Small cabinet shops still sand framed doors by hand, and few people want the job. They need a door sanding cell: a six-axis collaborative arm that moves an air sander over a two-station vacuum bench, so that one person can load a door while the other door is sanded. They buy from a catalogue and set the cell up themselves. It arrives on a pallet truck and works beside people without a fence, with a screen and a stop button within reach at the front.

Each door gets three grits in turn, changed by hand with one key. Many shops have no dust extraction. Most will want to hang lamps and hooks of their own on one side, without drilling.

This is a middle-priced product: cost counts, but after safety. The maker is a general machine builder with machining, fabrication, finishing and assembly. It buys from foundries, forges, moulders, extruders, and printing, rubber, gear, sheet-metal and electronics suppliers.

| Subject | Target or limit |
|---|---|
| Volume | 300 a year |
| Arm | reach 1300 mm; payload 10 kg, sander included; IP54 |
| Tool face | ISO 9409-1-50-4-M6 |
| Safety | ISO 13849-1, category 3, PL d |
| Doors | 350 x 350 to 550 x 450 mm, 18 to 22 mm thick, whole upper face |
| Sideways push on a door | 50 N without slipping |
| Abrasive | 125 mm discs with eight holes |
| Power, from a separate cabinet | 48 V, 20 A; 40 A for 3 s |
| Air | 8 bar in the shop, 8 mm hose |
| Vacuum, one separate pump a station | -45 kPa, 120 m³/h at its inlet, 32 mm hose |
| Floor, arm's swing apart | 2.0 x 1.6 m |
| Bench height | 850 to 950 mm |
| Mass without cabinet and pumps | 230 kg |
| Hanging place | up to 1.8 m above the floor |

---

## What two doors ask of one arm

Each station is 646 x 560 mm and has suction holes on a 32 mm grid, 576 x 480 mm, which covers the largest door. With the stations side by side, the arm stands behind them, near the middle. The farthest hole is then 1038 mm from axis 1.

With its adapter, the sander is 149 mm long and points straight down. Links of 620 and 559 mm, with 121 mm from wrist to flange, give the 1300 mm reach. With the pad level on an 18 mm door they still reach about 1168 mm, or 1076 mm within the shoulder's working limit of 60°. Over the nearest hole, 351 mm away, the elbow folds to 142°, inside the 145° that is set as its working limit.

The screen stands at the left front, and its swivel stops at 15°. At 60°, and tilted fully back, its edge would come within 13 mm of the front row of holes, seen from above, and the arm could strike it beside someone's hand; at 15° the edge stays about 130 mm away at any tilt. The safety channels watch only each joint's own limits, so a zone that keeps the arm off the screen must be added before release.

## Choices that shape the cell

| Question | Chosen | Alternative, and why it loses |
|---|---|---|
| Arm's place | behind the stations | At the bench's end, the far holes are over 1.3 m away, beyond the 1168 mm |
| Reducer | strain wave, 100:1 | A planetary gear with 3 arcmin of play moves the flange 1.1 mm at 1300 mm |
| Holes that no door covers | 0.8 mm throttle under each | Bare 7 mm holes have 77 times the area, so the pump can't hold a vacuum; a seal cord must be laid anew for each door size |
| Dust | fan and filter box on the head | An extractor hose would have to cross six joints, and many shops have no extractor |
| Hanging place | slotted post | A plain tube needs a drilled hole or a clamp for each accessory |

## One joint in three sizes

All six axes use the same stack: output flange, crossed roller bearing, torque sensor, gear, frameless motor, brake, encoders and drive board, round a hollow cable tube. All but the output flange is built on the assembly bench, then slid into its casting. The sensor lies behind the output bearing, so it feels torque and not the tilting load.

The worst case is the arm held level at full stretch. The payload gives 10 x 9.81 x 1.3 = 128 N m at the shoulder. The links, about 22 kg centred near 0.6 m, add 130 N m.

| Axes | Needed, static | Rated: motor x 100 x 0.8 | Peak | Brake at the output |
|---|---|---|---|---|
| 1, 2 | about 260 N m, on axis 2 | 280 N m | 346 N m | 500 N m |
| 3 | about 103 N m | 116 N m | 163 N m | 200 N m |
| 4 to 6 | about 13 N m | 33 N m | 56 N m | 60 N m |

The elbow's spare 13 N m lets the payload's centre lie about 0.13 m beyond the flange, even at full stretch. Axis 1 carries no weight as torque, but its bearing takes the 260 N m as tilt: 2 x 260 / 0.1 m = 5.2 kN, plus 0.4 kN of weight, against a 42.1 kN rating.

The upper arm's tube is 95 mm across with a 4 mm wall. At its weakest section, the row of countersunk holes, it sees 260 N m / 18,100 mm³, or about 14 MPa before the local rise at the holes. Even four times that is well under the 97 MPa or so that 6061-T6 stands in fatigue.

## Holding a door that leaves holes open

The smallest door covers at least 10 x 10 holes: 100 x 38.5 mm² x 0.045 N/mm² = 173 N. At a friction of 0.5 on the rubber mat, it resists 87 N sideways.

The 204 holes left open leak 0.28 m³/h each, or 57 m³/h of free air. That is 103 m³/h at the pump's inlet, under its 120. Each station keeps its own pump, so a bare station doesn't release the other door. Mat and throttle sheet lift off two pins for cleaning.

## A head that collects its own dust

An air motor turns a counterweight with an eccentric pin, which gives the pad a 2.5 mm orbit. Two lobes on the counterweight balance the pad's force and its couple. A fan on the same counterweight draws dust through the pad's eight holes and blows it into a filter box.

All three heads have the same 36 mm stud. One M8 lock screw and one push-in hose free a head; the other two stand in nests at the rear.

## Wires inside, air outside

Power, data and two safety lines run from drive to drive through the cable tubes. They are tied on both sides of each joint and twist between the ties.

The air line stays outside, where it can be renewed without opening the arm. Four free lengths let it cross the six joints, and a conduit covers it past axes 1 and 2.

## How the pieces are made

| Pieces | Material | Process, and what it asks |
|---|---|---|
| Six arm housings | aluminium A356 | Sand cast: 300 of each a year don't repay die-casting tools; 4.5 mm walls, 2 mm left on machined faces |
| Gear and motor housings, end shields, base | aluminium 6061-T6 | Turned; holes along the axis or square to it |
| Bearing housings, output hubs and flanges | aluminium 7075-T6 | Turned and drilled |
| Rotor shafts, torque sensors | 42CrMo4 | Turned from pre-hardened bar; bearing seats ground |
| Cable tubes | aluminium 6061-T6 | Drawn tube, turned only at its tail |
| Caps | PC-ABS | Injection moulded; drawn along the barrel |
| Dust skirt, fan, shroud | PA6-GF30 | Injection moulded, 900 of each a year; draft |
| Hose clamp, guide and saddle | PA12 | Nylon powder printing; no tools for these odd shapes |
| Bench frame | steel S235 | Sawn square tube, welded and powder coated |
| Post | aluminium 6063-T6 | Stock profile, sawn |
| Top, panels, vacuum chambers | MDF | Routed and painted |
| Throttle sheet, mat | aluminium 5052, EPDM | Laser-cut; die-cut |

Gears, motors, brakes, bearings, encoders, air motors, pads, camera, lamp and monitor are bought.

## Building and reaching it again

The bench is welded, coated and fitted out first. The base is bolted and pinned to an 18 mm steel plate, and the arm grows from there. Each link's wires are plugged in before its cap closes. Twelve countersunk screws and a pin close each seam between two links, under a silicone band.

For service, a cap comes off with three screws and uncovers the drive board. Through holes in the board, two screws release the brake by hand once the link is propped.

## Check against the brief

| Target | Verdict |
|---|---|
| Reach | Met: 620 + 559 + 121 = 1300 mm |
| Payload | Not shown: at the flange it takes 260 of 280 N m at the shoulder, 103 of 116 at the elbow, at rest and with estimated links; with its centre 0.13 m beyond, the elbow has nothing left. The links must be weighed and the torque of moving worked out; longer motors may be needed |
| IP54 | To be tested; seams, caps and connectors are sealed |
| Tool face | Met: four M6 on a 50 mm circle, 63 mm pilot |
| Category 3, PL d | Two channels watch each joint and either can stop it. The sander's single dump valve misses category 3: a second in series, both monitored, must be added. PL d to be worked out from failure rates and tested, with its firmware, and the contact forces on a person to be tested |
| Doors | Sizes and reach met, as the monitor's stop at 15° leaves the left station's front rows free; whole face missed, as a round disc can't reach into the corners of a recessed panel (step 2 below) |
| 50 N push | 87 N worked out; to be tested on a dusty mat |
| Discs, one-key change | Met: 125 mm pads with eight holes; a 6 mm key |
| Dust pick-up | To be tested |
| 48 V supply | Not shown: all axes at rated torque and top speed would draw about 50 A, so moves must be planned within 20 A, 40 for 3 s, and their current worked out |
| Air | Missed near the ends of travel, where the air line bends too tightly (step 1 below). Up to 1.7 bar is lost in the line by estimate, so the shop's regulator must be set up to 7.7 bar for 6 at the sander; to be tested |
| Vacuum | 103 of 120 m³/h worked out; to be tested |
| Floor | Met: about 1.8 x 1.4 m |
| Bench height | Met: 900 mm |
| Mass | Met by estimate: 191 kg |
| Hanging place | Met: slots up to 2.0 m |
| Stop button at the front | Missed at the left station: it is 1.04 m from its middle, beyond an arm's reach, so a second one must be added there |
| Pallet truck | Met: the low rails are 150 mm up, lowered forks about 85 |
| Cost at 300 a year | Not costed; needs suppliers' prices before release |

These weak spots remain:

- With 10 kg carried on top of the sander, the shoulder needs about 290 N m and the elbow 121. Both are over their rating but under their peak, so the 10 kg must include the sander.
- The conduit follows the shoulder from -110 to 100°, not through its whole ±360°. The working limits, -15 to 60°, lie inside that.
- Near the ends of travel, the hoses bend more tightly than is good for their life. For the air line this can't stay: see step 1.
- At full load in 45 °C air, the small drives are estimated at 139 °C, against a limit of 150. That is too close for an estimate: it must be measured, and a heat plate added if it runs hotter.
- The screen turns only 15° toward the right station.

The model that follows still lacks the second dump valve, the second stop button and the zone round the screen, and has neither of these steps yet. All of them hold up its release:

1. Measure the air line's bends throughout the working limits, and lengthen each loop that goes below its maker's least bending radius, as it could burst beside people. Narrower limits won't do, since the nearest holes need 142° of the elbow's 145°.
2. Ask the buyer whether the corners of recessed panels may be sanded by hand. If not, a further head with a pointed pad has to be worked out.

design.py (build123d, millimetres) builds the pieces and their assembly, and ends with product, the parts list, where each made piece names the folder of its shop programs. Part 1 of 5:

FILE: design.py
"""Door sanding cell: a six-axis collaborative arm (10 kg, 1300 mm) with an air sander, on a two-station vacuum bench."""

import functools
import math
from collections import defaultdict, namedtuple
from types import SimpleNamespace

from build123d import *


class Sizes(SimpleNamespace):
    """A set of named sizes."""
    __hash__ = object.__hash__


# ---------------------------------------------------------------- axes
SHOULDER_HEIGHT = 152.5
UPPER_ARM = 620
FOREARM_LENGTH = 559
WRIST_LENGTH = 121
FOREARM_OFFSET = 34.5  # axis 4 beside axis 1
TUBE_OFFSET = 200  # upper arm tube beside axis 1
POSE = (229, 0, 102, 0, 78, -146)  # from the arm pointing straight up
TRAVEL = (360, 360, 160, 360, 360, 360)  # each way
TRAVEL_MIDDLE = (240, 0, 0, 0, 0, -180)  # axis 1 looks over the bench, a quarter turn from the connector box; axis 6 has its dowel toward the base
WORK_LIMITS = ((195, 340), (-15, 60), (0, 145), (-30, 30), (0, 100), (-190, -100))  # set on this bench, and watched by both channels: all of both stations, and the arm upright
SPEEDS = (120, 120, 180, 225, 225, 225)
RATIO = 100
PAYLOAD = 10  # sander and camera take about 2.5 kg of it

# ---------------------------------------------------------------- shop standards
SEAM = 1  # gap between two links
FIT = 0.04  # comes off a pilot or a bonded seat; the bore is H7
WIDE_FIT = 0.12  # the same on the large pilots
PRESS = 0.01  # interference of a bearing's seat on its shaft, k5; outer rings are push fits, H6
DIAMOND_PRESS = 0.02  # the same on a diamond pin's shank, r6
NIP = 0.03  # a clamped ring stands this far out of its seat
SHIM = 0.2  # behind each clamped bearing ring; picked to suit the ring's width, so that the nip is 0.02 to 0.04
EDGE = 0.4  # lead-in chamfer
SUNK = 0.4  # countersunk heads lie this far under a round face
PITCH = {2.5: 0.45, 3: 0.5, 4: 0.7, 5: 0.8, 6: 1, 8: 1.25, 10: 1.5, 12: 1.75, 16: 1.5, 23: 1}
CLEARANCE = {2.5: 2.9, 3: 3.4, 4: 4.5, 5: 5.5, 6: 6.6, 8: 9, 10: 11}
CAP_HEAD = {2.5: (4.5, 2), 3: (5.5, 2.5), 4: (7, 3), 5: (8.5, 4), 6: (10, 5), 8: (13, 6), 10: (16, 8)}  # ISO 4762: head, key
SUNK_HEAD = 2.24  # ISO 10642: head over thread
TAPPING_HEAD = {2.9: (5.5, 2.4), 4.8: (9.1, 4)}  # pan head: across, high

# ---------------------------------------------------------------- joint cartridges
# z runs from the mouth of the housing inward; the output flange stands out toward -z; +y points to the housing's branch.
SEAL_WIDTH, SEAM_SEAL_SECTION = 4, 5
LIP = 1  # shoulder behind a bearing
REAR_WALL, BRAKE_RECESS = 7.5, 1  # the rear bearing stands out of its wall and centres the brake
WAVE_HIGH = 1  # spring before the front bearing: 2 mm free, 30 N as fitted; each cartridge gives its waves and its thickness
HUB_PRESS, HUB_FLAT_PLAY = 0.03, 0.25
RING_PRESS = 0.035  # on the ground seat of the motor's encoder ring; 0.02 at least is left in its H6 bore, steel on steel, warm or cold
BUSH_PRESS, BUSH_PLAY, JOURNAL_UNDER = 0.08, 0.1, 0.15  # pressing in takes 0.08 of the bush's play; on the turned journal it has 0.17, and 0.13 at 80 C
BRAKE_PLAY, BRAKE_SPLINES, SPLINE_TOOTH, SPLINE_PLAY = 0.1, 12, (1.2, 3), 0.1  # play on each face of the lifted disc; tooth: high, wide
RELEASE_ANGLE, RELEASE_PLAY, RELEASE_WAY = 70, 0.6, 3.4  # two release screws; the hexagon key passes through the board
RELEASE_SHORT = 0.3  # a release screw that stands over the disc ends this far inside the armature when it is turned right in
CIRCLIPS = {19: (18, 1.3, 1.2, 2.5), 24: (22.9, 1.3, 1.2, 3), 29: (27.6, 1.6, 1.5, 3.4)}  # DIN 471: groove, its width, thickness, height
CIRCLIP_LUG, CIRCLIP_GAP = (4, 1.4), 3.6  # lug: wide, and higher than the ring
FLANGE_END, FLANGE_SKIRT = 5.5, 2.5  # the seam seal runs on this skirt
SENSOR_RECESS, GAUGE_LEAD_HOLE = 1.5, 4
TUBE_STEP, JOURNAL_RUN_OUT = 0.6, 1.5
SPLINE_SCREWS, CUP_SCREWS = 16, 8  # class 12.9; by friction they carry three times the peak torque
AIR_GAP = 0.6
SLOTS, POLES = 18, 20
SPOKES = 8
STANDOFF, CAP_STANDOFF, STANDOFF_FLATS, STANDOFF_STUD = 12, 20, 5.5, 6
BOARD_THICK = 2
HEAD = (4.5, 9, 3)  # encoder read head: across the track, along it, high
HEAD_GAP = 0.5
BUSH_LENGTH = 5
DOWEL_D, DOWEL_LENGTH = 3, 6
SEAM_FIT, SEAM_PIN_D, SEAM_PIN_LENGTH, SEAM_PIN_ANGLE = 0.06, 4, 12, 180
BRIDGE_THICK, BRIDGE_WIDTH, BRIDGE_TAB, BRIDGE_TAB_WIDTH, BRIDGE_OFF = 1, 7, 10, 5, 4
POST_ANGLE, BOARD_POST_ANGLE, POST_WAY = 30, 52, 7.5  # the cap's pillars pass clear through the board, which has pillars of its own
BALL_BEARINGS = {"6705": (25, 32, 4, 7), "6706": (30, 37, 4, 8), "6708": (40, 50, 6, 23),
                 "6804": (20, 32, 7, 18), "6805": (25, 37, 7, 22), "6806": (30, 42, 7, 26)}  # bore, outside, width, grams

# sockets: radius, angle and turn of the plugs for the bus to the branch, the bus through the tube, torque sensor, motor, brake and the winding's thermistor
LARGE_BOARD = Sizes(name="large", d=90, hole=24, post_pcd=58, tracks=(15.5, 22), spurs=2,
                    sockets=dict(branch=(34, 90, 180), tube=(28.5, 217, 90), sensor=(18, 164, 90), motor=(33, 0, 90), brake=(39, 50, 0), thermistor=(36, 20, 0)))
SMALL_BOARD = Sizes(name="small", d=72, hole=15, post_pcd=48, tracks=(11, 17), spurs=1,
                    sockets=dict(branch=(22.5, 101, 180), tube=(23.5, 210, 90), sensor=(11.5, 170, 90), motor=(29.5, 4, 90), brake=(30.5, 42, 0), thermistor=(31, 23, 0)))


def cartridge(**given):
    """The sizes of a cartridge, with the depths at which its pieces stack. Its rated torque is the motor's, times the ratio, at 80% efficiency."""
    j = Sizes(**given)
    j.case_d, j.mouth_d = j.flange_d + 6, j.flange_d + 7
    j.z_flange = -SEAM - j.spigot
    j.z_radial = -SEAM - j.spigot / 2 - 0.5
    j.z_sensor = j.z_seat - j.sensor_l
    j.z_spokes = j.z_sensor + SENSOR_RECESS
    j.z_shim = j.z_sensor - j.hub_t - 1
    j.z_roller = j.z_shim - j.roller[2]
    j.z_lip = j.z_roller - j.lip_t
    j.z_web = j.z_flange + j.hub_m + 0.5
    j.z_clamp = FLANGE_END + 1 + j.m
    j.z_split = j.z_clamp + j.clamp_t
    j.z_spline = j.z_seat + j.cup_depth
    j.z_shield = j.z_spline + j.spline_w
    j.z_motor = j.z_shield + j.plate_t
    j.z_nose = j.z_spline + j.cam_web
    j.z_front = j.z_shield + 1 + SEAL_WIDTH + LIP + WAVE_HIGH
    j.z_collar = j.z_front + BALL_BEARINGS[j.front][2] + 1
    j.z_stack = j.z_collar + 2
    j.z_wall = j.z_stack + j.stack + j.winding + 1
    j.z_leads = j.z_stack + j.stack + j.winding / 2
    j.z_brake = j.z_wall + REAR_WALL
    j.z_hub = j.z_brake + BRAKE_RECESS
    j.z_rear = j.z_hub - BALL_BEARINGS[j.rear][2]
    j.z_back = j.z_brake + j.brake_l
    j.z_clip = j.z_back - 3
    j.z_tail = j.z_back + 5
    j.z_board = j.z_back + STANDOFF
    j.z_track = j.z_board - HEAD[2] - HEAD_GAP
    j.z_top = j.z_board + BOARD_THICK
    j.z_bridge = j.z_back + CAP_STANDOFF
    return j


LARGE = cartridge(
    size=32, m=5, seam_m=5, hub_m=6, cup_m=8, count=12, hub_count=12, flange_d=138, flange_bore=78, bridge_pcd=90, spigot=15, band_d=154, mount_pcd=134, pilot_d=118, z_seat=41, land=18,
    sensor_d=106, sensor_l=13, sensor_t=7, sensor_pcd=94, window=(28, 40), spoke=6, hub_t=10, hub_pcd=64, hub_d=88, hub_pilot=44,
    roller=(80, 120, 16), roller_kn=42.1, lip_t=4, clamp_t=10, cup_room=90,
    spline_d=110, spline_w=14, spline_pcd=100, teeth_d=81.28, cup_depth=24, boss_d=52, boss_t=4, boss_bore=26, boss_pcd=40, cam_web=5, cam_m=3, cam_pcd=31,
    plate_t=4, nose_d=38, front="6708", wave=(6, 0.25), rear="6806", shaft_bore=24, tube=(22, 19),
    motor_d=85, stack=34, winding=5.5, gap_d=63, rotor_bore=51, lead_hole=9, torque=3.5, amps=18, rpm=2000,
    brake_d=84, brake_l=20, brake_pcd=74, brake_nm=5, board=LARGE_BOARD, rated=280, peak=346,
    screws=dict(mount=40, clamp=16, sensor=16, flange=25, radial=16, cup=16, spline=30, cam=10, brake=25),
    grams=dict(spline=445, cup=125, cam=250, outer=402, inner=298, stack=525, windings=120, magnets=255, brake=560, ring=57, clip=3, foil=0.4))
MEDIUM = cartridge(
    size=25, m=4, seam_m=4, hub_m=5, cup_m=6, count=12, hub_count=12, flange_d=110, flange_bore=60, bridge_pcd=70, spigot=13, band_d=124, mount_pcd=105, pilot_d=92, z_seat=34, land=16,
    sensor_d=80, sensor_l=10, sensor_t=5.5, sensor_pcd=70, window=(21, 30), spoke=5, hub_t=8, hub_pcd=48, hub_d=66, hub_pilot=30,
    roller=(60, 90, 13), roller_kn=24.3, lip_t=3.5, clamp_t=8, cup_room=67,
    spline_d=85, spline_w=10, spline_pcd=75, teeth_d=63.5, cup_depth=22, boss_d=40, boss_t=3.5, boss_bore=20, boss_pcd=30, cam_web=5, cam_m=2.5, cam_pcd=23,
    plate_t=3.5, nose_d=28, front="6706", wave=(5, 0.25), rear="6805", shaft_bore=18, tube=(17, 15),
    motor_d=60, stack=30, winding=4.5, gap_d=43, rotor_bore=33, lead_hole=8, torque=1.45, amps=11, rpm=3000,
    brake_d=66, brake_l=16, brake_pcd=58, brake_nm=2, board=LARGE_BOARD, rated=116, peak=163,
    screws=dict(mount=35, clamp=16, sensor=12, flange=20, radial=16, cup=12, spline=25, cam=10, brake=20),
    grams=dict(spline=210, cup=70, cam=118, outer=173, inner=127, stack=260, windings=45, magnets=120, brake=290, ring=62, clip=1.8, foil=0.3))
SMALL = cartridge(
    size=20, m=3, seam_m=4, hub_m=4, cup_m=5, count=12, hub_count=8, flange_d=82, flange_bore=42, bridge_pcd=50, spigot=11, band_d=94, mount_pcd=81, pilot_d=74, z_seat=26, land=13,
    sensor_d=58, sensor_l=8, sensor_t=4.5, sensor_pcd=51, window=(17, 22), spoke=4, hub_t=6, hub_pcd=32, hub_d=46, hub_pilot=22,
    roller=(40, 65, 10), roller_kn=10.6, lip_t=3, clamp_t=6, cup_room=54,
    spline_d=70, spline_w=7.5, spline_pcd=62, teeth_d=50.8, cup_depth=21, boss_d=32, boss_t=3, boss_bore=16, boss_pcd=24, cam_web=4, cam_m=2.5, cam_pcd=19,
    plate_t=3, nose_d=24, front="6705", wave=(3, 0.4), rear="6804", shaft_bore=14, tube=(13, 11),
    motor_d=50, stack=14, winding=4, gap_d=35, rotor_bore=26, lead_hole=7, torque=0.42, amps=4.5, rpm=3750,
    brake_d=55, brake_l=12, brake_pcd=48, brake_nm=0.6, board=SMALL_BOARD, rated=33, peak=56,
    screws=dict(mount=25, clamp=12, sensor=10, flange=16, radial=12, cup=10, spline=20, cam=8, brake=16),
    grams=dict(spline=130, cup=45, cam=74, outer=93, inner=67, stack=86, windings=26, magnets=49, brake=150, ring=43, clip=1.2, foil=0.2))

# ---------------------------------------------------------------- housings
# Each is a barrel about z that holds a cartridge, with a branch along +y at the depth "at". Rows are (radius, distance along).
# cut: where the cap parts from the casting. port: the cartridge whose output the branch takes; without one it carries the tube.
WALL = 4.5
STOCK = 2  # left on cast faces that are machined
BAND_RECESS, BAND_THICK, BAND_STRETCH = 2, 3, 1.8  # seam bands and light ring, drawn at their free size
PORT_LEDGE, PORT_LAND = 4, 5  # shoulder on which an output flange stops
CAP_WALL, CAP_SPIGOT, CAP_GAP, CAP_CORD = 2.5, 4, 2, 3  # the sponge cord is squeezed by a third
CAP_WELL, CAP_FLOOR, CAP_FILLET, CAP_PLUG = 7, 2, 1, (8.2, 2.5)
TUBE_D, TUBE_WALL, TUBE_SEAT, TUBE_SPIGOT, SPIGOT_BORE, TUBE_SCREWS = 95, 4, 88, 30, 70, 8
COLLAR_ROUND = 12
# The bridges of axes 1 and 2 lose up to 9 W each. A plate takes it from a gap filler on the transistors to a shelf in the casting: about 3.2 K/W in all
HEAT_PATCH, HEAT_PAD_THICK, HEAT_PLATE_THICK = ((15.5, -27.5), (35.5, -9.5)), 2.5, 6  # corners of the patch on the drive board
SHELF_ANGLE, SHELF_SWEEP, SHELF_RADII, SHELF_THICK = -42, 30, (47.5, 58), 10  # its milled face lies between these radii
SHELF_PCD, SHELF_SCREW_ANGLE = 105, 7

SHOULDER = Sizes(name="Shoulder", joint=LARGE, port=LARGE, at=104.5, blend=12, cut=193, crown=7,
                 barrel=[(79, 0), (81, 50), (82, 105), (79, 150), (70, 186), (56, 213)], branch=[(62, 0), (72, 35), (77, 70), (79, 105)])
LOWER = Sizes(name="Lower arm", joint=LARGE, port=None, at=94, blend=19, cut=192, crown=10,
              barrel=[(79, 0), (82, 45), (84, 95), (82, 150), (73, 192), (57, 219)], branch=[(68, 0), (73, 45), (72, 90), (65, 130)])
UPPER = Sizes(name="Upper arm", joint=MEDIUM, port=None, at=80, blend=15, cut=162, crown=11,
              barrel=[(64, 0), (68, 35), (71, 80), (70, 125), (64, 162), (54, 187)], branch=[(56, 0), (62, 40), (63, 80), (61, 114)])
ELBOW = Sizes(name="Elbow", joint=SMALL, port=MEDIUM, at=90, blend=13, cut=166, crown=9,
              barrel=[(49, 0), (56, 35), (64, 90), (62, 130), (53, 166), (44, 184)], branch=[(50, 0), (57, 28), (62, 56), (64, 84.5)])
WRIST = Sizes(name="Wrist", joint=SMALL, port=SMALL, at=66, blend=11, cut=128, crown=4,
              barrel=[(49, 0), (51, 30), (52, 68), (51, 110), (44, 150), (34, 178)], branch=[(41, 0), (46, 25), (48, 50), (49, 76)])
# The forearm's branch is cranked: rows are (distance along, depth of the middle, half height, half width).
FOREARM = Sizes(name="Forearm", joint=SMALL, port=SMALL, at=-WRIST.branch[-1][1] - SEAM, blend=16, cut=132, crown=10,
                barrel=[(49, 0), (54, 32), (58, 75), (56, 110), (51, 135), (42, 156)])
FOREARM.crank = [(0, 72, 46, 46), (60, 70, 41, 41), (120, 56, 38, 40), (190, 10, 39, 45), (260, -46, 38, 42), (330, -73, 36, 37),
                 (380, FOREARM.at, 38, 38), (430, FOREARM.at, 45, 45), (FOREARM_LENGTH - ELBOW.at - SEAM, FOREARM.at, 50, 50)]
HOUSINGS = (SHOULDER, LOWER, UPPER, ELBOW, FOREARM, WRIST)
for housing in HOUSINGS:
    housing.reach = housing.crank[-1][0] if housing is FOREARM else housing.branch[-1][1]
TUBE_LENGTH = UPPER_ARM - LOWER.reach - UPPER.reach

# ---------------------------------------------------------------- base; x points to the connector box
BASE_HEIGHT = SHOULDER_HEIGHT - SHOULDER.at - SEAM
FOOT_D, FOOT_THICK, FOOT_PCD, FOOT_PIN, BASE_FLAT = 205, 12, 182, 5, 74
BASE_FLOOR = 3
BASE_TURN = -30
BOX_WIDTH, BOX_HEIGHT, BOX_LENGTH, BOX_STEP = 56, 58, 48, 10
BOX_LEDGE = BASE_HEIGHT - LARGE.spigot - 1.5  # the box meets the base below the seam band
BOX_PASSAGE, BOX_DEPTH, BOX_AXIS_Z = (30, 16), 43, 15.5  # the same slot in base and box
BOX_SEAL, BOX_GROOVE, BOX_SEAL_LAND = (28, 2), (2.5, 1.6), 2  # O-ring, squeezed by a fifth; its groove: wide, deep; land between groove and slot
BOX_SCREW_PLACES = ((-22, 5), (22, 5), (-22, 26))  # y, z: the last two lie across the seal's middle; the socket takes the fourth corner
BOX_SOCKET_X, BOX_SOCKET_Z = 29, 20
SOCKET_FLANGE, SOCKET_PCD, SOCKET_CUTOUT, PLUG_D, PLUG_LENGTH = 26, 28, 20, 28, 58  # M23 connector

# ---------------------------------------------------------------- flange unit; z runs from its seam to the tool face
FLANGE_LENGTH = WRIST_LENGTH - WRIST.at - SEAM
FLANGE_BODY, FLANGE_COLLAR, LIGHT_RING_WIDTH = 78, 18, 6
FLANGE_ROOM, FLANGE_FLOOR = 70, 39
ISO_PILOT, ISO_BORE, ISO_PCD, ISO_PIN, ISO_STEP = 63, 31.5, 50, 6, 6  # ISO 9409-1-50-4-M6
TOOL_BOARD = Sizes(name="tool", d=66, post_pcd=57, lift=3,
                   sockets=dict(bus=(25, 180, 90), socket1=(14, 75, 0), socket2=(14, 290, 180), button1=(19, 232, 0), button2=(19, 132, 0), light=(23, 22, 90)))
FLANGE_PORT_Z, FLANGE_PORT_D, FLANGE_PORT_PITCH, FLANGE_PORT_SEAT, FLANGE_PORT_SPOT = 28, 8, 0.5, 38.5, 11
TOOL_SOCKET_ANGLES, BUTTON_ANGLES, LIGHT_LEAD_ANGLE = (310, 70), (165, 215), 0

# ---------------------------------------------------------------- adapter and camera; z runs from the tool face to the pad, x along the camera bar
ADAPTER_LENGTH, ADAPTER_FLAT, ADAPTER_COLLAR = 48, 27, 10
ADAPTER_BORE, TOOL_SCREW_WELL = 24, (11, 11)
BAR_LENGTH, BAR_HEIGHT, BAR_THICK, BAR_BACK, BAR_Z = 250, 40, 10, 16, 25
BAR_SCREWS, BAR_SCREW_RISE = 16, 9
CAMERA, CAMERA_X, CAMERA_SCREWS = (29, 29, 42), 214, 20
COUPLING_D, COUPLING_LENGTH = 36, 20  # each head has this stud, and is changed by one lock screw and its push-in hose
COUPLING_SEAT, COUPLING_PCD, COUPLING_WELL, KEY_WAY = 2, 24, (8, 4.5), 8
LOCK_ANGLE, LOCK_Z, LOCK_LENGTH = 180, 38, 20
LOCK_SEAT = (8.2, 5)  # the screw's tip bears on the floor of this hole in the stud

# ---------------------------------------------------------------- sanding head; z as for the adapter, x points to the air inlet, y to the exhaust block
SANDER_TURN = 145
SANDER_WIDTH, SANDER_CORNER, SANDER_LENGTH = 84, 8, 44
AIR_MOTOR_D, AIR_MOTOR_LENGTH, SPINDLE_KEY = 64, 28, 6
STUD_D, STUD_PITCH, STUD_LENGTH = 10, 1, 7  # of the fittings
INLET_STUD, PORT_RING, PORT_GAP = 12, (7, 1.5), 1.2  # the inlet's stud keys the motor and squeezes an O-ring on its port
AIR_PORT_Z, INLET_LENGTH, SILENCER_LENGTH = 80, 42, 18
BLOCK, BLOCK_Z, BLOCK_X, BLOCK_SCREW_Z, BLOCK_PORT_Z = (45, 25, 50), 60, (10, 30), 70, 100
EXHAUST_X, EXHAUST_D, GALLERY_END = 20, 9, 5.5  # the spent air leaves by two galleries and three silencers
SKIRT_LENGTH = 22
SKIRT_TOP, SKIRT_ROOM, SKIRT_BORE, SKIRT_PCD = 3, 79, 30, 100
SKIRT_WALL, SKIRT_BOSS, SKIRT_FILLET, MOULD_DRAFT = 2.5, 9.5, 1.4, 0.6  # its corners are cored out round the screws
SHROUD_FLANGE, SHROUD_LENGTH, WAIST_D = 3, 11, 62
SHROUD_WALL, SHROUD_THROAT, SHROUD_GAP = 2, 55, 0.7
# A fan on the counterweight draws the dust through pad and carrier, and blows it into a filter box behind the head
FAN_D, FAN_EYE, FAN_DISC, FAN_RIM, FAN_PCD, FAN_BLADES, FAN_BLADE = 70, 42, 2.5, 3, 52, 12, (1.6, 4.5)  # blade: thick, high
DUST_PORT_X, DUST_PORT_Z, DUST_SPIGOT, DUST_BORE = 10, 104, (19, 16), 15
DUST_BOX, DUST_BOX_WALL, DUST_BOX_AT, DUST_BOX_GRIP = (68, 62), 1.5, (16, -90), 0.6
DUST_HOLES, DUST_WAY, DUST_WAY_PCD, DUST_SLOT = 8, 7, 46, (8, 5)  # in the carrier; slot: wide, deep
THROW = 1.25  # half the orbit
WEIGHT_R, WEIGHT_HUB, WEIGHT_THICK, WEIGHT_GAP, WEIGHT_NECK = 32, 9, 18, 5, 3
UPPER_LOBE, LOWER_LOBE = 3.2, 5.2
PAD_BEARING, PIN_NECK_D, PIN_SHORT = (12, 28, 12), 15, 0.3  # 3001; the pin ends short, so that its washer clamps the ring
CARRIER_D, CARRIER_HUB_D, CARRIER_LENGTH, CARRIER_RIM, CARRIER_LIP = 98, 36, 22, 4.5, 2
PAD_D, PAD_THICK, PAD_PCD, PAD_HOLE, PAD_HOLE_PCD = 125, 11, 44, 10, 65
Z_SKIRT = ADAPTER_LENGTH + SANDER_LENGTH
Z_COUPLING = ADAPTER_LENGTH - COUPLING_LENGTH
Z_SHROUD = Z_SKIRT + SKIRT_LENGTH
Z_WAIST = Z_SHROUD + SHROUD_LENGTH + SHROUD_GAP
Z_WEIGHT = Z_SKIRT + WEIGHT_GAP
Z_FAN = Z_WEIGHT + WEIGHT_THICK
Z_PAD_BEARING = Z_WEIGHT + WEIGHT_THICK + WEIGHT_NECK
Z_CARRIER = Z_PAD_BEARING - CARRIER_LIP
Z_PAD = Z_CARRIER + CARRIER_LENGTH
TOOL_LENGTH = Z_PAD + PAD_THICK

# ---------------------------------------------------------------- hose bands; z runs up the arm's tube from axis 2, x points to the hose's first eye, y behind the tube
HOSE_D, LEAD_D, AIR_D = 28, 5, 8  # conduit, thin leads, the air line in the conduit
HOSE_TURN, EYE_WALL = 150, 4
CLAMP_Z, CLAMP_WALL, CLAMP_WIDTH, CLAMP_SLIT, CLAMP_SPLIT = 166, 5, 12, 2, -110
CLAMP_SCREWS, CLAMP_BOSS, CLAMP_WEB = (118, 38), (11, 34), 10  # four screws: across, along the tube; boss: diameter, length
TAPPING_SCREW, TAPPING_PILOT = (4.8, 32), 3.8
EYE_X, EYE_ARM, CORD_X = (104, -102), 12, -62  # the cord is tied round the last eye's arm
FAIRLEAD, FAIRLEAD_AT = (13, 4), (110, 82)  # the air line's bight slides through this ring behind the tube; its place: radius, angle
GUIDE_LUG, GUIDE_LUG_X, GUIDE_SCREWS = (26, 8, 34), 71, 18  # the guide is bolted to a lug of the clamp
BELT_Z, BELT_WIDTH, BELT_THICK = 491, 14, 1.5
BELT_TAIL, BELT_TWIST = ((-64, 6, -2), (-92, 12, -5), (-120, 8, -3), (-136, 0, 6)), 55  # its loose end
BUCKLE_ANGLE, BUCKLE_SWEEP, BUCKLE = 215, 36, (8, 22)  # thick, high
SADDLE_Y, SADDLE_FOOT, SADDLE_ROUND, SADDLE_HIGH = 70, 3, 40, 28
SADDLE_EYE, SADDLE_WAY = (0, 90, -42), (-0.3, 0.8, 0.5)  # under the saddle; the air line leaves the upper arm by it
ELBOW_EYE_FOOT, ELBOW_EYE_LIFT, ELBOW_EYE_TURN = (25, 25, 2.5), 18, -25  # on the crown of the elbow's cap
ELBOW_EYE_SCREW, ELBOW_EYE_SCREW_PLACES = (2.9, 9.5), ((-8.5, 8.5), (8.5, -8.5))  # they take the twist and pull of the bent air line
ELBOW_EYE_PILOT = (2.5, 7.5)  # diameter, depth; blind, so that the cap stays sealed
STRAP_Y, STRAP_WIDTH, STRAP_THICK = 120, 12, 2.5  # along the forearm, from axis 5
STRAP_ROW = next(row for row in FOREARM.crank if row[0] == STRAP_Y)
CLEAT = (18, 36, 18)
AIR_EYE_ANGLE, AIR_EYE_WAY, AIR_EYE_LIFT = -70, (-0.3, 0.7, -0.65), 9  # behind the forearm; angle 0 is its underside

# ---------------------------------------------------------------- bench; axis 1 stands at x = y = 0
BENCH_HEIGHT = 900
LEFT, RIGHT, FRONT, TOP_REAR, REAR = -655, 975, -1030, -110, 140
TOP_THICK = 18
RAIL, RAIL_WALL, RAIL_CORNER = 50, 3, 5
FRAME_TOP, FRAME_FRONT = BENCH_HEIGHT - TOP_THICK, FRONT + 14
LEG_X, LEG_Y = (LEFT + RAIL / 2, RIGHT - RAIL / 2), (FRAME_FRONT + RAIL / 2, REAR - RAIL / 2)
RAIL_Z = (FRAME_TOP - RAIL / 2, 175)
LEG_BOTTOM, FOOT_PLATE = 50, 12
RIVET_NUT_D, RIVET_NUT_HEAD, RIVET_NUT_NECK, RIVET_NUT_LENGTH = 9, 11.5, 6, 13  # M6
EARTH_X, EARTH_LUG = 60, 1  # behind the rear rail
CROSS_RAIL_X, TOP_SCREW_Y = (-150, 440), (-760, -250)
UPRIGHT_X = 160
FRONT_SCREW_X = [UPRIGHT_X + side * 485 for side in (-1, 1)]  # along the top's front edge
CLIPS, CLIP_WIDTH, CLIP_THICK, CLIP_TAB = {AIR_D: 670, HOSE_D: 735}, 15, 1.5, 10  # bore: x behind the rear rail
HOSE_RAIL_X, HOSE_RAIL, HOSE_RAIL_LENGTH = 266, (25, 2), REAR - TOP_REAR - 2  # the conduit slides over this round tube, clear of the arm plate's edge
VALVE_X = 620  # behind the low rear rail
PARKED = {"Coarse": (460, 15, ("#2a2a2f", "#23252a")), "Fine": (745, -80, ("#4d5050", "#d5d3cc"))}  # the spare heads: x, where the inlet points, colours of housing and skirt
NEST_Y, NEST_D, NEST_THICK = -30, 150, 20
NEST_RECESS, NEST_BORE, NEST_SCREWS = (127, 7), 40, 70
GUSSET, GUSSET_TIP, GUSSET_THICK, GUSSET_SCREWS = (125, 170), 55, 3, ((25, 25), (25, 130), (95, 25))  # screws: from the corner, inward and down
PANEL_THICK, PANEL_SCREW_X = 9, (LEFT + GUSSET_SCREWS[2][0], UPRIGHT_X, RIGHT - GUSSET_SCREWS[2][0])
PANEL_BOTTOM, PANEL_GAP = RAIL_Z[1] - RAIL / 2, 7  # the strip covers the gap between the panels
ARM_PLATE_WIDTH = 500
STATION, STATION_X, STATION_Y = (646, 560), (-336, 312), -590
CHAMBER_THICK, MAT_THICK = 18, 6
CHANNEL, CHANNEL_DEPTH, MANIFOLD, STATION_SCREW_INSET, VACUUM_PORT = 12, 14, 36, 18, 10
SUCTION_D, SUCTION_LENGTH, SUCTION_FLANGE, SUCTION_WELL, SUCTION_WAY = 32, 55, (44, 2), 48, 36  # under each station's middle
VACUUM_PORT_X, VACUUM_HOSE_X, VACUUM_WAY_Y = (-96, 96), (-460, -330), -252  # on each station; the left one's hoses go over the top's edge, the right one's through it
THROTTLE_THICK, THROTTLE_HOLE = 0.8, 0.8  # four times the grain of the coarsest abrasive (P80)
MAT_PIN, MAT_PIN_LENGTH, MAT_PIN_HOLE, MAT_PIN_DEPTH = 6, 20, 6.1, 15  # mat and sheet lift off two pins, to be blown out or renewed
AIR_BAR, VACUUM_BAR = 6, -0.45
STATION_HEIGHT = CHAMBER_THICK + THROTTLE_THICK + MAT_THICK
GRID, GRID_COUNT, GRID_HOLE = 32, (19, 16), 7
DOOR, DOOR_STILE, DOOR_RECESS, DOOR_X, DOOR_Y = (385, 400, 18), 60, 6, (-288, 318), -570
POST, POST_Y, POST_BOTTOM, POST_TOP = 60, -720, 150, 2000
SLOT_PITCH, SLOT_MOUTH, SLOT_LIP, SLOT_WIDTH, SLOT_DEPTH, POST_CORNER = 30, 8.2, 2.1, 16.5, 9, 2  # 60 x 60 profile of the 30 series, slot 8
HAMMER_THREAD = 6  # thread diameter
HAMMER_L = 16  # length of the hammer head, across the groove
HAMMER_W = 7.8  # width of the head, which passes the opening
HAMMER_B = 4.2  # thickness under the lips
HAMMER_BEVEL = 1.8  # bevel at the head's lower ends
HAMMER_RIB = 1.6  # height of the neck that stands in the opening
POST_CORE, POST_HOLLOW, POST_CAP = 6.8, (38, 18), 4
BRACKET, BRACKET_WALL = 50, 5
BEAM, BEAM_ENDS, BEAM_TILT, BEAM_PIVOT_Z = (90, 70), (-400, 200), 10, 1051  # its ends: before the post's face
BEAM_WALL, BEAM_CORNER = 2, 4
LUG_PIVOT, LUG_WIDTH, LUG_THICK = (78, 6), 42, 5  # from the beam's middle
STAY_PIVOT, STAY_TAB, STAY_WIDTH, STAY_THICK, STAY_SLOT, STAY_Z = (30, -46), 20, 16, 3, 12, 982
LAMP, LAMP_SCREWS, LAMP_CLIP_Z = (13, 30, 540), 510, 1020  # on the beam's inner side; its grazing light shows up scratches on the doors
POLE, POLE_BOTTOM = 30, 700
MONITOR, MONITOR_X, MONITOR_Z, MONITOR_TURN, MONITOR_BEZEL = (360, 28, 226), -420, 1369, 10, 8
MOUNT_DROP, MOUNT_TILT_Y, MOUNT_REACH, MOUNT_SCREW_X, MOUNT_SHEET = 40, -34, 55, (-60, -30), 4  # the swivel and tilt head, from its upright axis
SWIVEL, TILT = Sizes(d=28, length=32, pin=14, travel=(0, 15)), Sizes(d=24, length=16, pin=10, travel=(-20, 10))  # turned further, the screen would stand in the arm's way
VESA, VESA_PLATE = 100, 120  # VESA 100
SWITCH_BOX, SWITCH_BOX_X = (76, 56, 76), 32
BUTTON_BOX, BUTTON_BOX_X, BUTTON_PITCH = (226, 56, 80), 634, 44
BOXES_Z, BOX_INSET, OPERATOR_HOLE = 792, 12, 22
BOX_LEAD_D, BOX_ENTRY, GLAND_THREAD, GLAND_STUD, GLAND_FLATS, GLAND_LENGTH, GLAND_WAY = 9, 25, 16, 8, 20, 22, 25  # behind each box
VALVE, VALVE_PLATE, VALVE_SCREWS, VALVE_PORT = (40, 50, 40), (84, 30, 3), 64, 20  # the sander's valve, behind the lower rear rail


# ================================================================ common features
UP = (Align.CENTER, Align.CENTER, Align.MIN)
DOWN = (Align.CENTER, Align.CENTER, Align.MAX)

# A ring of holes along z, entered at z and running the way 1 or -1. kind: drill, sink, ream or tap (d is then the thread).
Holes = namedtuple("Holes", "kind d pcd count start z way depth through", defaults=[False])
# A ring of holes that run toward the z axis from a round face of diameter "across". kind: drill, sink, spot or tap; pitch, if the thread is fine.
Radial = namedtuple("Radial", "kind d across count start z depth through pitch", defaults=[False, None])


def polar(radius, angle, z=0):
    return (radius * math.cos(math.radians(angle)), radius * math.sin(math.radians(angle)), z)


def angles(holes):
    return [holes.start + 360 * k / holes.count for k in range(holes.count)]


def mouths(holes):
    """A place for each hole, on the face that it enters, with z pointing out of the material."""
    if isinstance(holes, Radial):
        return [Rot(0, 0, a) * Pos(holes.across / 2, 0, holes.z) * Rot(0, 90, 0) for a in angles(holes)]
    return [Pos(polar(holes.pcd / 2, a, holes.z)) * Rot(180 * (holes.way > 0), 0, 0) for a in angles(holes)]


def tap_drill(thread, depth):
    """Diameter and depth of the hole under a blind thread."""
    return round(thread - PITCH[thread], 2), depth + 2 * PITCH[thread]


def drills(patterns):
    """What the drills, taps and countersinks of these patterns take away."""
    cutters = []
    for holes in patterns:
        over = 0.3 * isinstance(holes, Radial)
        with BuildPart() as cutter:
            with Locations((0, 0, over)):
                Cylinder((CLEARANCE[holes.d] if holes.kind == "sink" else holes.d) / 2, holes.depth + over, align=DOWN)
                if holes.kind == "sink":
                    mouth = SUNK_HEAD * holes.d / 2 + SUNK + over
                    Cone(1, mouth, mouth - 1, align=DOWN)
            if holes.kind == "tap" and not holes.through:
                core, depth = tap_drill(holes.d, holes.depth)
                Cylinder(core / 2, depth, align=DOWN)
            if holes.kind == "ream" and not holes.through:
                Cylinder(holes.d / 2 - 0.1, holes.depth + 0.6, align=DOWN)
        cutters += [at * cutter.part.solid() for at in mouths(holes)]
    return cutters


def stepped(z, outside, inside, edge=EDGE):
    """The half section of a turned piece that starts at z. Steps are (diameter, z where it ends); outer corners are chamfered."""
    def side(steps):
        starts = [z] + [end for _, end in steps]
        return [point for (d, end), start in zip(steps, starts) for point in ((d / 2, start), (d / 2, end))]
    return chamfered(side(outside) + side(inside)[::-1], edge)


def chamfered(corners, edge=EDGE):
    points = []
    for before, corner, after in zip(corners[-1:] + corners, corners, corners[1:] + corners[:1]):
        come, go = Vector(corner) - Vector(before), Vector(after) - Vector(corner)
        size = min(edge, 0.4 * come.length, 0.4 * go.length)
        if corner[0] > 0 and size > 0.15 and come.normalized().cross(go.normalized()).Z > 0.99:
            points += [tuple(Vector(corner) + way.normalized() * size)[:2] for way in (-come, go)]
        else:
            points.append(corner)
    return points


def turned(section, holes=()):
    """A half section revolved about z, and drilled."""
    cutters = drills(holes)
    with BuildPart() as piece:
        with BuildSketch(Plane.XZ):
            Polygon(*section, align=None)
        revolve(axis=Axis.Z)
        if cutters:
            add(cutters, mode=Mode.SUBTRACT)
    return piece.part


def ring(outside, bore, z, length, edge=EDGE):
    return stepped(z, [(outside, z + length)], [(bore, z + length)], edge)


def sector(radius, start, end):
    with BuildSketch() as wedge:
        Polygon((0, 0), *(polar(2 * radius, a)[:2] for a in (start, (start + end) / 2, end)), align=None)
        Circle(radius, mode=Mode.INTERSECT)
    return wedge.sketch


def thread_depth(length, grip, thread):
    """How deep a hole is tapped for a screw of that length through that grip."""
    return math.ceil(2 * (length - grip + 1.5 * PITCH[thread])) / 2


# ================================================================ standard parts
def make_cap_screw(thread, length):
    head, key = CAP_HEAD[thread]
    with BuildPart() as screw:
        Cylinder(head / 2, thread, align=UP)
        Cylinder(thread / 2, length, align=DOWN)
        with BuildSketch(Plane.XY.offset(thread)):
            RegularPolygon(key / 2, 6, major_radius=False)
        extrude(amount=-0.55 * thread, mode=Mode.SUBTRACT)
    return screw.part


def make_sunk_screw(thread, length, head=SUNK_HEAD):
    with BuildPart() as screw:
        Cone(thread / 2, head * thread / 2, (head - 1) * thread / 2, align=DOWN)
        Cylinder(thread / 2, length, align=DOWN)
        with BuildSketch():
            RegularPolygon(0.31 * thread, 6, major_radius=False)
        extrude(amount=-0.44 * thread, mode=Mode.SUBTRACT)
    return screw.part


def make_nut(thread, flats, height, insert=0):
    with BuildPart() as nut:
        with BuildSketch():
            RegularPolygon(flats / 2, 6, major_radius=False)
        extrude(amount=height)
        if insert:
            with Locations((0, 0, height)):
                Cone(0.47 * flats, 0.4 * flats, insert, align=UP)
        Hole(thread / 2)
    return nut.part


def make_rivet_nut():
    """At its set length; the collar that folds behind the wall is left out"""
    r, head = RIVET_NUT_D / 2, RIVET_NUT_HEAD / 2
    return turned([(3, -RIVET_NUT_LENGTH), (r, -RIVET_NUT_LENGTH), (r, r - head), (head, 0), (3.6, 0), (3.6, -RIVET_NUT_NECK), (3, -RIVET_NUT_NECK)])


def make_dowel(d, length):
    return turned(ring(d, 0, 0, length))


def make_diamond_pin(d, length):
    """Its upper half touches on two lands, toward +y and -y: it clocks a piece that another fit centres."""
    with BuildPart() as diamond:
        Cylinder((d + DIAMOND_PRESS) / 2, length / 2, align=UP)
        with BuildSketch(Plane.XY.offset(length / 2)):
            Circle((d - FIT) / 2)
            Polygon((0.36 * d, 0), (0, 0.62 * d), (-0.36 * d, 0), (0, -0.62 * d), mode=Mode.INTERSECT)
        extrude(amount=length / 2)
    return diamond.part


def make_tapping_screw(d, length):
    head, high = TAPPING_HEAD[d]
    with BuildPart() as screw:
        Cylinder(head / 2, high, align=UP)
        fillet(screw.edges().sort_by(Axis.Z)[-1], 3 * high / 8)
        Cylinder(d / 2, length - 0.8 * d, align=DOWN)
        with Locations((0, 0, -length)):
            Cone(0.5, d / 2, 0.8 * d, align=UP)
        with BuildSketch(Plane.XY.offset(high)):
            Rectangle(d, 1)
            Rectangle(1, d)
        extrude(amount=-high / 2, mode=Mode.SUBTRACT)
    return screw.part


def make_hammer_nut():
    with BuildPart() as nut:
        with BuildSketch(Plane.YZ):
            with BuildLine():
                Polyline((-HAMMER_L / 2, 0), (-HAMMER_L / 2, HAMMER_BEVEL - HAMMER_B), (HAMMER_BEVEL - HAMMER_L / 2, -HAMMER_B), (HAMMER_L / 2 - HAMMER_BEVEL, -HAMMER_B), (HAMMER_L / 2, HAMMER_BEVEL - HAMMER_B), (HAMMER_L / 2, 0), close=True)
            make_face()
        extrude(amount=HAMMER_W / 2, both=True)
        with BuildSketch() as plan:
            Rectangle(HAMMER_W, HAMMER_L)
            fillet([v for v in plan.vertices() if v.X * v.Y > 0], HAMMER_W * 0.45)  # two corners are round, so that it can turn one way
        extrude(amount=-HAMMER_B, mode=Mode.INTERSECT)
        with BuildSketch() as neck:
            Rectangle(HAMMER_W, HAMMER_W)
            fillet([v for v in neck.vertices() if v.X * v.Y > 0], HAMMER_W * 0.45)  # the neck's other corners stop it at a quarter turn
        extrude(amount=HAMMER_RIB)
        Cylinder(HAMMER_THREAD / 2, 4 * HAMMER_B, mode=Mode.SUBTRACT)
    return nut.part


def make_seam_pin():
    """It stands in a blind hole, under the seam band."""
    return turned(stepped(0, [(SEAM_PIN_D + PRESS, SEAM_PIN_LENGTH)], [(0, SEAM_PIN_LENGTH - 4), (2, SEAM_PIN_LENGTH)], 0.3))


def make_washer(outside, bore, thick):
    return turned(ring(outside, bore, 0, thick, 0))


def make_standoff(length):
    with BuildPart() as post:
        with BuildSketch():
            RegularPolygon(STANDOFF_FLATS / 2, 6, major_radius=False)
        extrude(amount=length)
        Cylinder(1.5, STANDOFF_STUD, align=DOWN)
        with Locations((0, 0, length)):
            Hole(1.5, STANDOFF_STUD + 1)
    return post.part


def make_o_ring(bore, cord):
    with BuildPart() as seal:
        Torus((bore + cord) / 2, cord / 2)
    return seal.part


def make_lip_seal(shaft, outside):
    """A rubber-cased ring, 0.2 over its bore, with a lip that presses 0.3 into the shaft."""
    r, case = shaft / 2 - 0.3, outside / 2 + 0.1
    return turned([(r + 1, 0), (case - EDGE, 0), (case, EDGE), (case, SEAL_WIDTH - EDGE), (case - EDGE, SEAL_WIDTH), (case - 1.2, SEAL_WIDTH), (case - 1.2, 1.2), (r + 1.7, 1.2), (r + 0.9, 3.4), (r, 3.2), (r, 2.6)])


def make_bearing_inner(bore, outside, width):
    land, race = (bore + 0.4 * (outside - bore)) / 2, (outside - bore) / 10
    return turned(chamfered([(bore / 2, 0), (land, 0), (land, width / 2 - race), (land - race, width / 2), (land, width / 2 + race), (land, width), (bore / 2, width)], 0.3))


def make_bearing_outer(bore, outside, width):
    """Outer ring, with both seals and the balls as one narrower band that runs in the inner ring's groove"""
    r, land, inner, race = outside / 2, (bore + 0.7 * (outside - bore)) / 2, (bore + 0.4 * (outside - bore)) / 2 + 0.05, (outside - bore) / 10
    return turned(chamfered([(land, 0), (r, 0), (r, width), (land, width), (land, width - 0.4), (inner, width - 0.4),
                             (inner, width / 2 + race), (inner - race, width / 2), (inner, width / 2 - race), (inner, 0.4), (land, 0.4)], 0.3))


# ================================================================ cartridge: bought units
def make_roller_inner(j):
    """Inner ring of the crossed roller bearing, with the rollers as one band"""
    bore, outside, width = j.roller
    pitch, roller = (bore + outside) / 4, 0.3 * width
    return turned(chamfered([(bore / 2, 0), (pitch - 1, 0), (pitch - 1, width / 2 - roller - 1), (pitch + roller, width / 2), (pitch - 1, width / 2 + roller + 1), (pitch - 1, width), (bore / 2, width)]))


def make_roller_outer(j):
    bore, outside, width = j.roller
    pitch, groove = (bore + outside) / 4, 0.3 * width + 0.06
    return turned(chamfered([(pitch + 1, 0), (outside / 2, 0), (outside / 2, width), (pitch + 1, width), (pitch + 1, width / 2 + groove - 1), (pitch + groove, width / 2), (pitch + 1, width / 2 - groove + 1)]))


def spline_holes(j, z, depth):
    return Holes("drill", CLEARANCE[j.m], j.spline_pcd, SPLINE_SCREWS, 180 / SPLINE_SCREWS, z, 1, depth, True)


def cup_holes(j, z, depth):
    return Holes("drill", CLEARANCE[j.cup_m], j.boss_pcd, CUP_SCREWS, 180 / CUP_SCREWS, z, 1, depth, True)


def cam_holes(j):
    return Holes("drill", CLEARANCE[j.cam_m], j.cam_pcd, 4, 45, j.z_spline, 1, j.cam_web, True)


def make_circular_spline(j):
    """202 teeth, drawn as a smooth bore"""
    return turned(ring(j.spline_d, j.teeth_d + 0.2, j.z_spline, j.spline_w), [spline_holes(j, j.z_spline, j.spline_w)])

def make_flexspline(j):
    """A thin cup with 200 teeth, drawn as a smooth rim"""
    r, boss, z = j.teeth_d / 2 - 0.2, j.boss_d / 2, j.z_seat
    section = [(j.boss_bore / 2 + EDGE, z), (boss, z), (boss, z + 0.8), (r - 2.5, z + 0.8), (r - 0.5, z + 2.8), (r - 0.5, j.z_spline - 1), (r, j.z_spline), (r, j.z_shield - 0.5),
               (r - 1.1, j.z_shield - 0.5), (r - 1.1, z + 3.1), (r - 2.8, z + 1.4), (boss, z + 1.4), (boss, z + j.boss_t), (j.boss_bore / 2, z + j.boss_t), (j.boss_bore / 2, z + EDGE)]
    return turned(section, [cup_holes(j, z, j.boss_t)])


def make_wave_generator(j):
    """The cam in its thin ball bearing; the oval, a few tenths, is drawn round"""
    end, race = j.z_shield - 0.5, 0.41 * j.teeth_d
    cam = turned(stepped(j.z_spline, [(j.teeth_d - 2.8, end)], [(j.shaft_bore, j.z_nose), (j.nose_d, end)]), [cam_holes(j)])
    with BuildPart() as generator:
        add(cam)
        with BuildSketch(Plane.XY.offset(j.z_spline), Plane.XY.offset(end - 1.5)):  # gap between the races
            Circle(race + 0.03 * j.teeth_d)
            Circle(race - 0.03 * j.teeth_d, mode=Mode.SUBTRACT)
        extrude(amount=1.5, mode=Mode.SUBTRACT)
    return generator.part


def make_stator(j):
    with BuildPart() as stack:
        with BuildSketch(Plane.XY.offset(j.z_stack)):
            Circle((j.motor_d - FIT) / 2)
        extrude(amount=j.stack)
        chamfer(stack.edges().filter_by(GeomType.CIRCLE), 0.3)
        with BuildSketch(Plane.XY.offset(j.z_stack)):
            Circle(j.gap_d / 2)
            with PolarLocations(j.gap_d / 2, SLOTS, 180 / SLOTS):
                Rectangle(2.4, 1.2)
        extrude(amount=j.stack, mode=Mode.SUBTRACT)
    return stack.part


def winding_radius(j):
    return j.motor_d / 2 - 2.2


def make_windings(j):
    outer, inner = winding_radius(j), j.gap_d / 2 + 1.3
    with BuildPart() as windings:
        with BuildSketch(Plane.XY.offset(j.z_stack - j.winding), Plane.XY.offset(j.z_stack + j.stack)):
            Circle(outer)
            Circle(inner, mode=Mode.SUBTRACT)
        extrude(amount=j.winding)
        with BuildSketch(Plane.XY.offset(j.z_stack - j.winding), Plane.XY.offset(j.z_leads)):  # between the coils
            with PolarLocations((outer + inner) / 2, SLOTS, 180 / SLOTS):
                Rectangle(outer - inner + 2, 0.8)
        extrude(amount=j.winding / 2, mode=Mode.SUBTRACT)
    return windings.part


def make_magnet_ring(j):
    outer = j.gap_d / 2 - AIR_GAP
    sleeve = turned(ring(2 * outer, j.rotor_bore, j.z_stack - 1, j.stack + 2, 0.3))
    with BuildPart() as rotor:
        add(sleeve)
        with BuildSketch(Plane.XY.offset(j.z_stack - 1)):  # between the magnets
            with PolarLocations(outer, POLES, 180 / POLES):
                Rectangle(3, 0.5)
        extrude(amount=j.stack + 2, mode=Mode.SUBTRACT)
    return rotor.part


def brake_layer(j):
    """Thickness of counter plate, friction disc and armature, each."""
    return j.brake_l / 8


def brake_coil(j):
    """Length of the coil housing."""
    return j.z_back - j.z_hub - 3 * brake_layer(j) - 2 * BRAKE_PLAY


def brake_holes(j):
    """For its own screws, the cap's pillars and the board's."""
    return [Holes("drill", CLEARANCE[3], j.brake_pcd, 3, POST_ANGLE + 60, j.z_back, -1, j.brake_l, True),
            *(Holes("tap", 3, j.board.post_pcd, 3, angle, j.z_back, -1, min(STANDOFF_STUD + 0.8, brake_coil(j)), True) for angle in (POST_ANGLE, BOARD_POST_ANGLE))]


def release_holes(j):
    return Holes("drill", CLEARANCE[3], j.board.post_pcd, 2, RELEASE_ANGLE, j.z_back, -1, brake_coil(j) + brake_layer(j), True)


def brake_bore(j):
    return BALL_BEARINGS[j.rear][1] - 3


def make_brake_body(j):
    """Coil housing with its springs, three spacers and the counter plate, whose recess clamps the rear bearing's outer ring."""
    cutters = drills([*brake_holes(j), release_holes(j)])
    with BuildPart() as body:
        for z, length in ((j.z_brake, BRAKE_RECESS + brake_layer(j)), (j.z_back, -brake_coil(j))):
            with BuildSketch(Plane.XY.offset(z)):
                Circle(j.brake_d / 2)
                Circle(brake_bore(j) / 2, mode=Mode.SUBTRACT)
            extrude(amount=length)
        with BuildSketch(Plane.XY.offset(j.z_brake)):
            with PolarLocations(j.brake_pcd / 2, 3, POST_ANGLE + 60):
                Circle(2.7)
        extrude(amount=j.brake_l)
        with Locations((0, 0, j.z_brake)):
            Cylinder(BALL_BEARINGS[j.rear][1] / 2, BRAKE_RECESS, align=UP, mode=Mode.SUBTRACT)
        add(cutters, mode=Mode.SUBTRACT)
    return body.part


def make_brake_armature(j):
    """Lifted, with the coil on."""
    layer, threads = brake_layer(j), drills([release_holes(j)._replace(kind="tap", d=3)])
    with BuildPart() as plate:
        with BuildSketch(Plane.XY.offset(j.z_hub + 2 * (layer + BRAKE_PLAY))):
            Circle(j.brake_d / 2)
            Circle(brake_bore(j) / 2, mode=Mode.SUBTRACT)
            with PolarLocations(j.brake_pcd / 2 + 3, 3, POST_ANGLE + 60):
                SlotCenterToCenter(6, 5.6, mode=Mode.SUBTRACT)
        extrude(amount=layer)
        add(threads, mode=Mode.SUBTRACT)
    return plate.part


def make_release_screw(j):
    """It sits in the armature by a locking patch, with its head clear of the coil housing. Turned in, the pair draws the armature off the disc without any current."""
    holes = release_holes(j)
    over_disc = holes.pcd < j.brake_pcd
    return make_cap_screw(3, holes.depth + (-RELEASE_SHORT if over_disc else RELEASE_PLAY))


def tail_d(j):
    """The rotor shaft behind its rear bearing."""
    return BALL_BEARINGS[j.rear][0] - 1


def tail_flats(j):
    return tail_d(j) - 2


def brake_splines(j, play=0):
    root, (high, wide) = (tail_d(j) + 5.5 + play) / 2, SPLINE_TOOTH
    with BuildSketch() as splines:
        Circle(root)
        with PolarLocations(root, BRAKE_SPLINES):
            Rectangle(2 * high, wide + play)
    return splines.sketch


def make_brake_hub(j):
    """Pressed on over two flats, hard against the rear bearing's inner ring, with a circlip behind it."""
    splines, nose = brake_splines(j), turned(ring(tail_d(j) + 5, 0, j.z_hub, 2))
    with BuildPart() as hub:
        add(nose)
        with BuildSketch(Plane.XY.offset(j.z_clip)):
            add(splines)
        extrude(amount=j.z_hub + 1 - j.z_clip)
        chamfer(hub.faces().sort_by(Axis.Z)[-1].edges(), EDGE)
        with BuildSketch(Plane.XY.offset(j.z_brake)):
            Circle((tail_d(j) - HUB_PRESS) / 2)
            Rectangle(tail_d(j), tail_flats(j) + HUB_FLAT_PLAY, mode=Mode.INTERSECT)
        extrude(amount=j.brake_l, mode=Mode.SUBTRACT)
    return hub.part


def make_brake_disc(j):
    """It slides on the hub's splines, so that both its faces brake and the springs' force stays inside the brake."""
    layer, splines = brake_layer(j), brake_splines(j, SPLINE_PLAY)
    with BuildPart() as disc:
        with BuildSketch(Plane.XY.offset(j.z_hub + layer + BRAKE_PLAY)):
            Circle(j.brake_pcd / 2 - 3.5)
            add(splines, mode=Mode.SUBTRACT)
        extrude(amount=layer)
    return disc.part


def make_circlip(shaft):
    """Sprung into its groove. It thins toward its lugs."""
    (groove, _, thick, high), (wide, over) = CIRCLIPS[shaft], CIRCLIP_LUG
    r, across = groove / 2, (CIRCLIP_GAP + wide) / 2
    with BuildPart() as clip:
        with BuildSketch():
            with Locations((-0.2 * high, 0)):
                Circle(r + 0.8 * high)
            with Locations((r + high, 0)):
                Rectangle(r + high, CIRCLIP_GAP + 2 * wide)
                Rectangle(r + high, CIRCLIP_GAP, mode=Mode.SUBTRACT)
            Circle(r + high + over, mode=Mode.INTERSECT)
            Circle(r, mode=Mode.SUBTRACT)
            with Locations(*((math.sqrt((r + (high + over) / 2) ** 2 - across ** 2), y) for y in (-across, across))):
                Circle(1, mode=Mode.SUBTRACT)
        extrude(amount=thick)
    return clip.part


def shims(j):
    """Outside, bore and depth of the shims behind the output bearing's inner and outer ring, and before the rear bearing."""
    rear = BALL_BEARINGS[j.rear][1]
    return [(j.hub_d, j.roller[0] + 0.1, j.z_shim), (j.roller[1] - 0.1, roller_shoulder(j), j.z_shim), (rear - 0.1, rear - 3, j.z_rear - SHIM)]


def make_shim(j, k):
    return make_washer(*shims(j)[k][:2], SHIM)


def encoder_seat(j):
    return tail_d(j) - 1


def puller_holes(bore, z):
    """Two M2 threads by which an encoder ring is drawn off."""
    return [Holes("drill", 2, bore + 3.8, 2, 0, z, 1, 3, True)]


def make_motor_encoder_ring(j):
    """Pressed on to a shoulder. Dished, so that its track lies level with the output ring's, and round it."""
    track, z = 2 * j.board.tracks[1], j.z_back + 1
    return turned(stepped(z, [(track + 6, j.z_track)], [(encoder_seat(j), j.z_tail - 1), (track - 5, j.z_track)], 0.3), puller_holes(encoder_seat(j), z))


def tube_seat(j):
    return j.tube[0] - TUBE_STEP


def make_output_encoder_ring(j):
    """Bonded against the tube's shoulder with retaining compound: the tube is too thin for a press fit.

    The heads of the two channels read it from opposite sides; their mean takes out any shift of ring or board."""
    z = j.z_tail + 0.5
    return turned(ring(2 * j.board.tracks[0] + 5, tube_seat(j), z, j.z_track - z, 0.1), puller_holes(tube_seat(j), z))


def encoder_heads(board):
    """Where they lie along y: two on the output's track, one on the motor's."""
    return board.tracks[0], -board.tracks[0], -board.tracks[1]


def make_encoder_head():
    with BuildPart() as head:
        Box(*HEAD, align=DOWN)
        chamfer(head.faces().sort_by(Axis.Z)[0].edges(), EDGE)
    return head.part


def bush_d(j):
    return j.shaft_bore + 1


def make_tail_bush(j):
    return turned(ring(bush_d(j) + BUSH_PRESS, j.tube[0] + BUSH_PLAY, j.z_tail - BUSH_LENGTH, BUSH_LENGTH, 0.25))


def make_wave_washer(j):
    """At the fitted height."""
    waves, thick = j.wave
    r, wave = BALL_BEARINGS[j.front][1] / 2, (WAVE_HIGH - thick) / 2
    rims = [Edge.make_spline([polar(radius, a / waves, wave + polar(wave, a)[0]) for a in range(0, 360 * waves, 30)], periodic=True) for radius in (r - 1.8, r - 0.2)]
    with BuildPart() as washer:
        extrude(Face.make_surface_from_curves(*rims), amount=thick, dir=(0, 0, 1))
    return washer.part


def make_lead_grommet(j):
    return turned(stepped(-2, [(j.lead_hole + 0.3, 0), (j.lead_hole + 1.5, 0.5)], [(j.lead_hole - 1, 0.5)], 0))


def make_shaft_seal(j):
    return make_lip_seal(j.nose_d, BALL_BEARINGS[j.front][1])


def make_seam_seal(j):
    return make_lip_seal(j.flange_d, j.flange_d + 2 * SEAM_SEAL_SECTION)


def gauge_lead(j, z, depth):
    """The way of the gauges' lead through hub and flange, which is then sealed with silicone."""
    return Holes("drill", GAUGE_LEAD_HOLE, 2 * j.window[0] - 2.6, 1, 180 + 180 / j.hub_count, z, 1, depth, True)


def make_gauge_foil(j):
    """A potted polyimide ring with a strain gauge bridge on every second spoke. Opposite bridges make a channel, with a converter and leads of its own."""
    inner, outer = j.window
    with BuildPart() as foil:
        with BuildSketch(Plane.XY.offset(j.z_spokes)):
            Circle(inner - 0.3)
            with PolarLocations((inner + outer) / 2 - 1, 4):
                Rectangle(outer - inner, j.spoke - 1)
            Circle(inner - 2.3, mode=Mode.SUBTRACT)
        extrude(amount=-0.3)
        with Locations((0, 0, j.z_spokes)), PolarLocations(inner - 0.8, 2):
            Box(3, 2.5, 1.3, align=DOWN)
    return foil.part


# ================================================================ cartridge: made pieces
def dowel_hole(pcd, angle, z, way):
    return Holes("ream", DOWEL_D, pcd, 1, angle, z, way, DOWEL_LENGTH / 2 + 0.3)


def mount_holes(j, z, depth):
    return Holes("drill", CLEARANCE[j.m], j.mount_pcd, j.count, 0, z, 1, depth, True)


def clamp_holes(j):
    return Holes("drill", CLEARANCE[3], j.case_d - 8, 4, 180 / j.count, j.z_clamp, 1, j.clamp_t, True)


def seat_dowel(j, way):
    """Clocks the cartridge in its casting."""
    return dowel_hole(j.mount_pcd, 3 * 180 / j.count, j.z_seat, way)


def roller_shoulder(j):
    """Bore of the shoulders that hold the outer ring."""
    return j.sensor_d + 2


def gear_housing(j):
    """Its spigot centres the bearing housing and clamps the outer ring in it."""
    end = j.z_spline + 3
    section = stepped(j.z_shim + SHIM - NIP, [(j.roller[1] - FIT, j.z_split), (j.case_d, j.z_seat), (j.pilot_d - WIDE_FIT, j.z_seat + 6), (j.pilot_d - 1, end)],
                      [(roller_shoulder(j), j.z_seat + 1), (j.cup_room, j.z_spline), (j.spline_d, end)])
    return section, [mount_holes(j, j.z_split, j.z_seat - j.z_split), seat_dowel(j, -1),
                     clamp_holes(j)._replace(kind="tap", d=3, z=j.z_split, depth=thread_depth(j.screws["clamp"], j.clamp_t, 3), through=False),
                     Holes("tap", j.m, j.spline_pcd, SPLINE_SCREWS, 180 / SPLINE_SCREWS, j.z_spline, -1, thread_depth(j.screws["spline"], j.spline_w + 2 * j.plate_t, j.m))]


def make_gear_housing(j):
    return turned(*gear_housing(j))


def skirt_bore(j):
    return j.flange_d - 2 * FLANGE_SKIRT


def bearing_housing(j):
    section = stepped(j.z_lip, [(skirt_bore(j) - 3, j.z_clamp), (j.case_d, j.z_split)], [(roller_shoulder(j) - 2, j.z_roller), (j.roller[1], j.z_split)])
    return section, [mount_holes(j, j.z_clamp, j.clamp_t), clamp_holes(j)]


def scallops(j):
    """Room for the heads of the mounting screws, where they need it."""
    size = CAP_HEAD[j.m][0] + 0.5
    return [mount_holes(j, j.z_lip, j.z_clamp - j.z_lip)._replace(d=size)] * (j.mount_pcd - size < skirt_bore(j) - 3)


def make_bearing_housing(j):
    section, holes = bearing_housing(j)
    return turned(section, holes + scallops(j))


def hub_dowel(j, way):
    return dowel_hole(j.hub_pcd + 2, 180 / j.hub_count, j.z_roller, way)


def sensor_dowel(j, way):
    return dowel_hole(j.sensor_pcd, 180 / j.count, j.z_sensor, way)


def flange_holes(j):
    return Holes("drill", CLEARANCE[j.hub_m], j.hub_pcd, j.hub_count, 0, j.z_web, 1, j.z_roller - j.z_web, True)


def rim_holes(j):
    return Holes("drill", CLEARANCE[j.m], j.sensor_pcd, j.count, 0, j.z_sensor + j.sensor_t, -1, j.sensor_t, True)
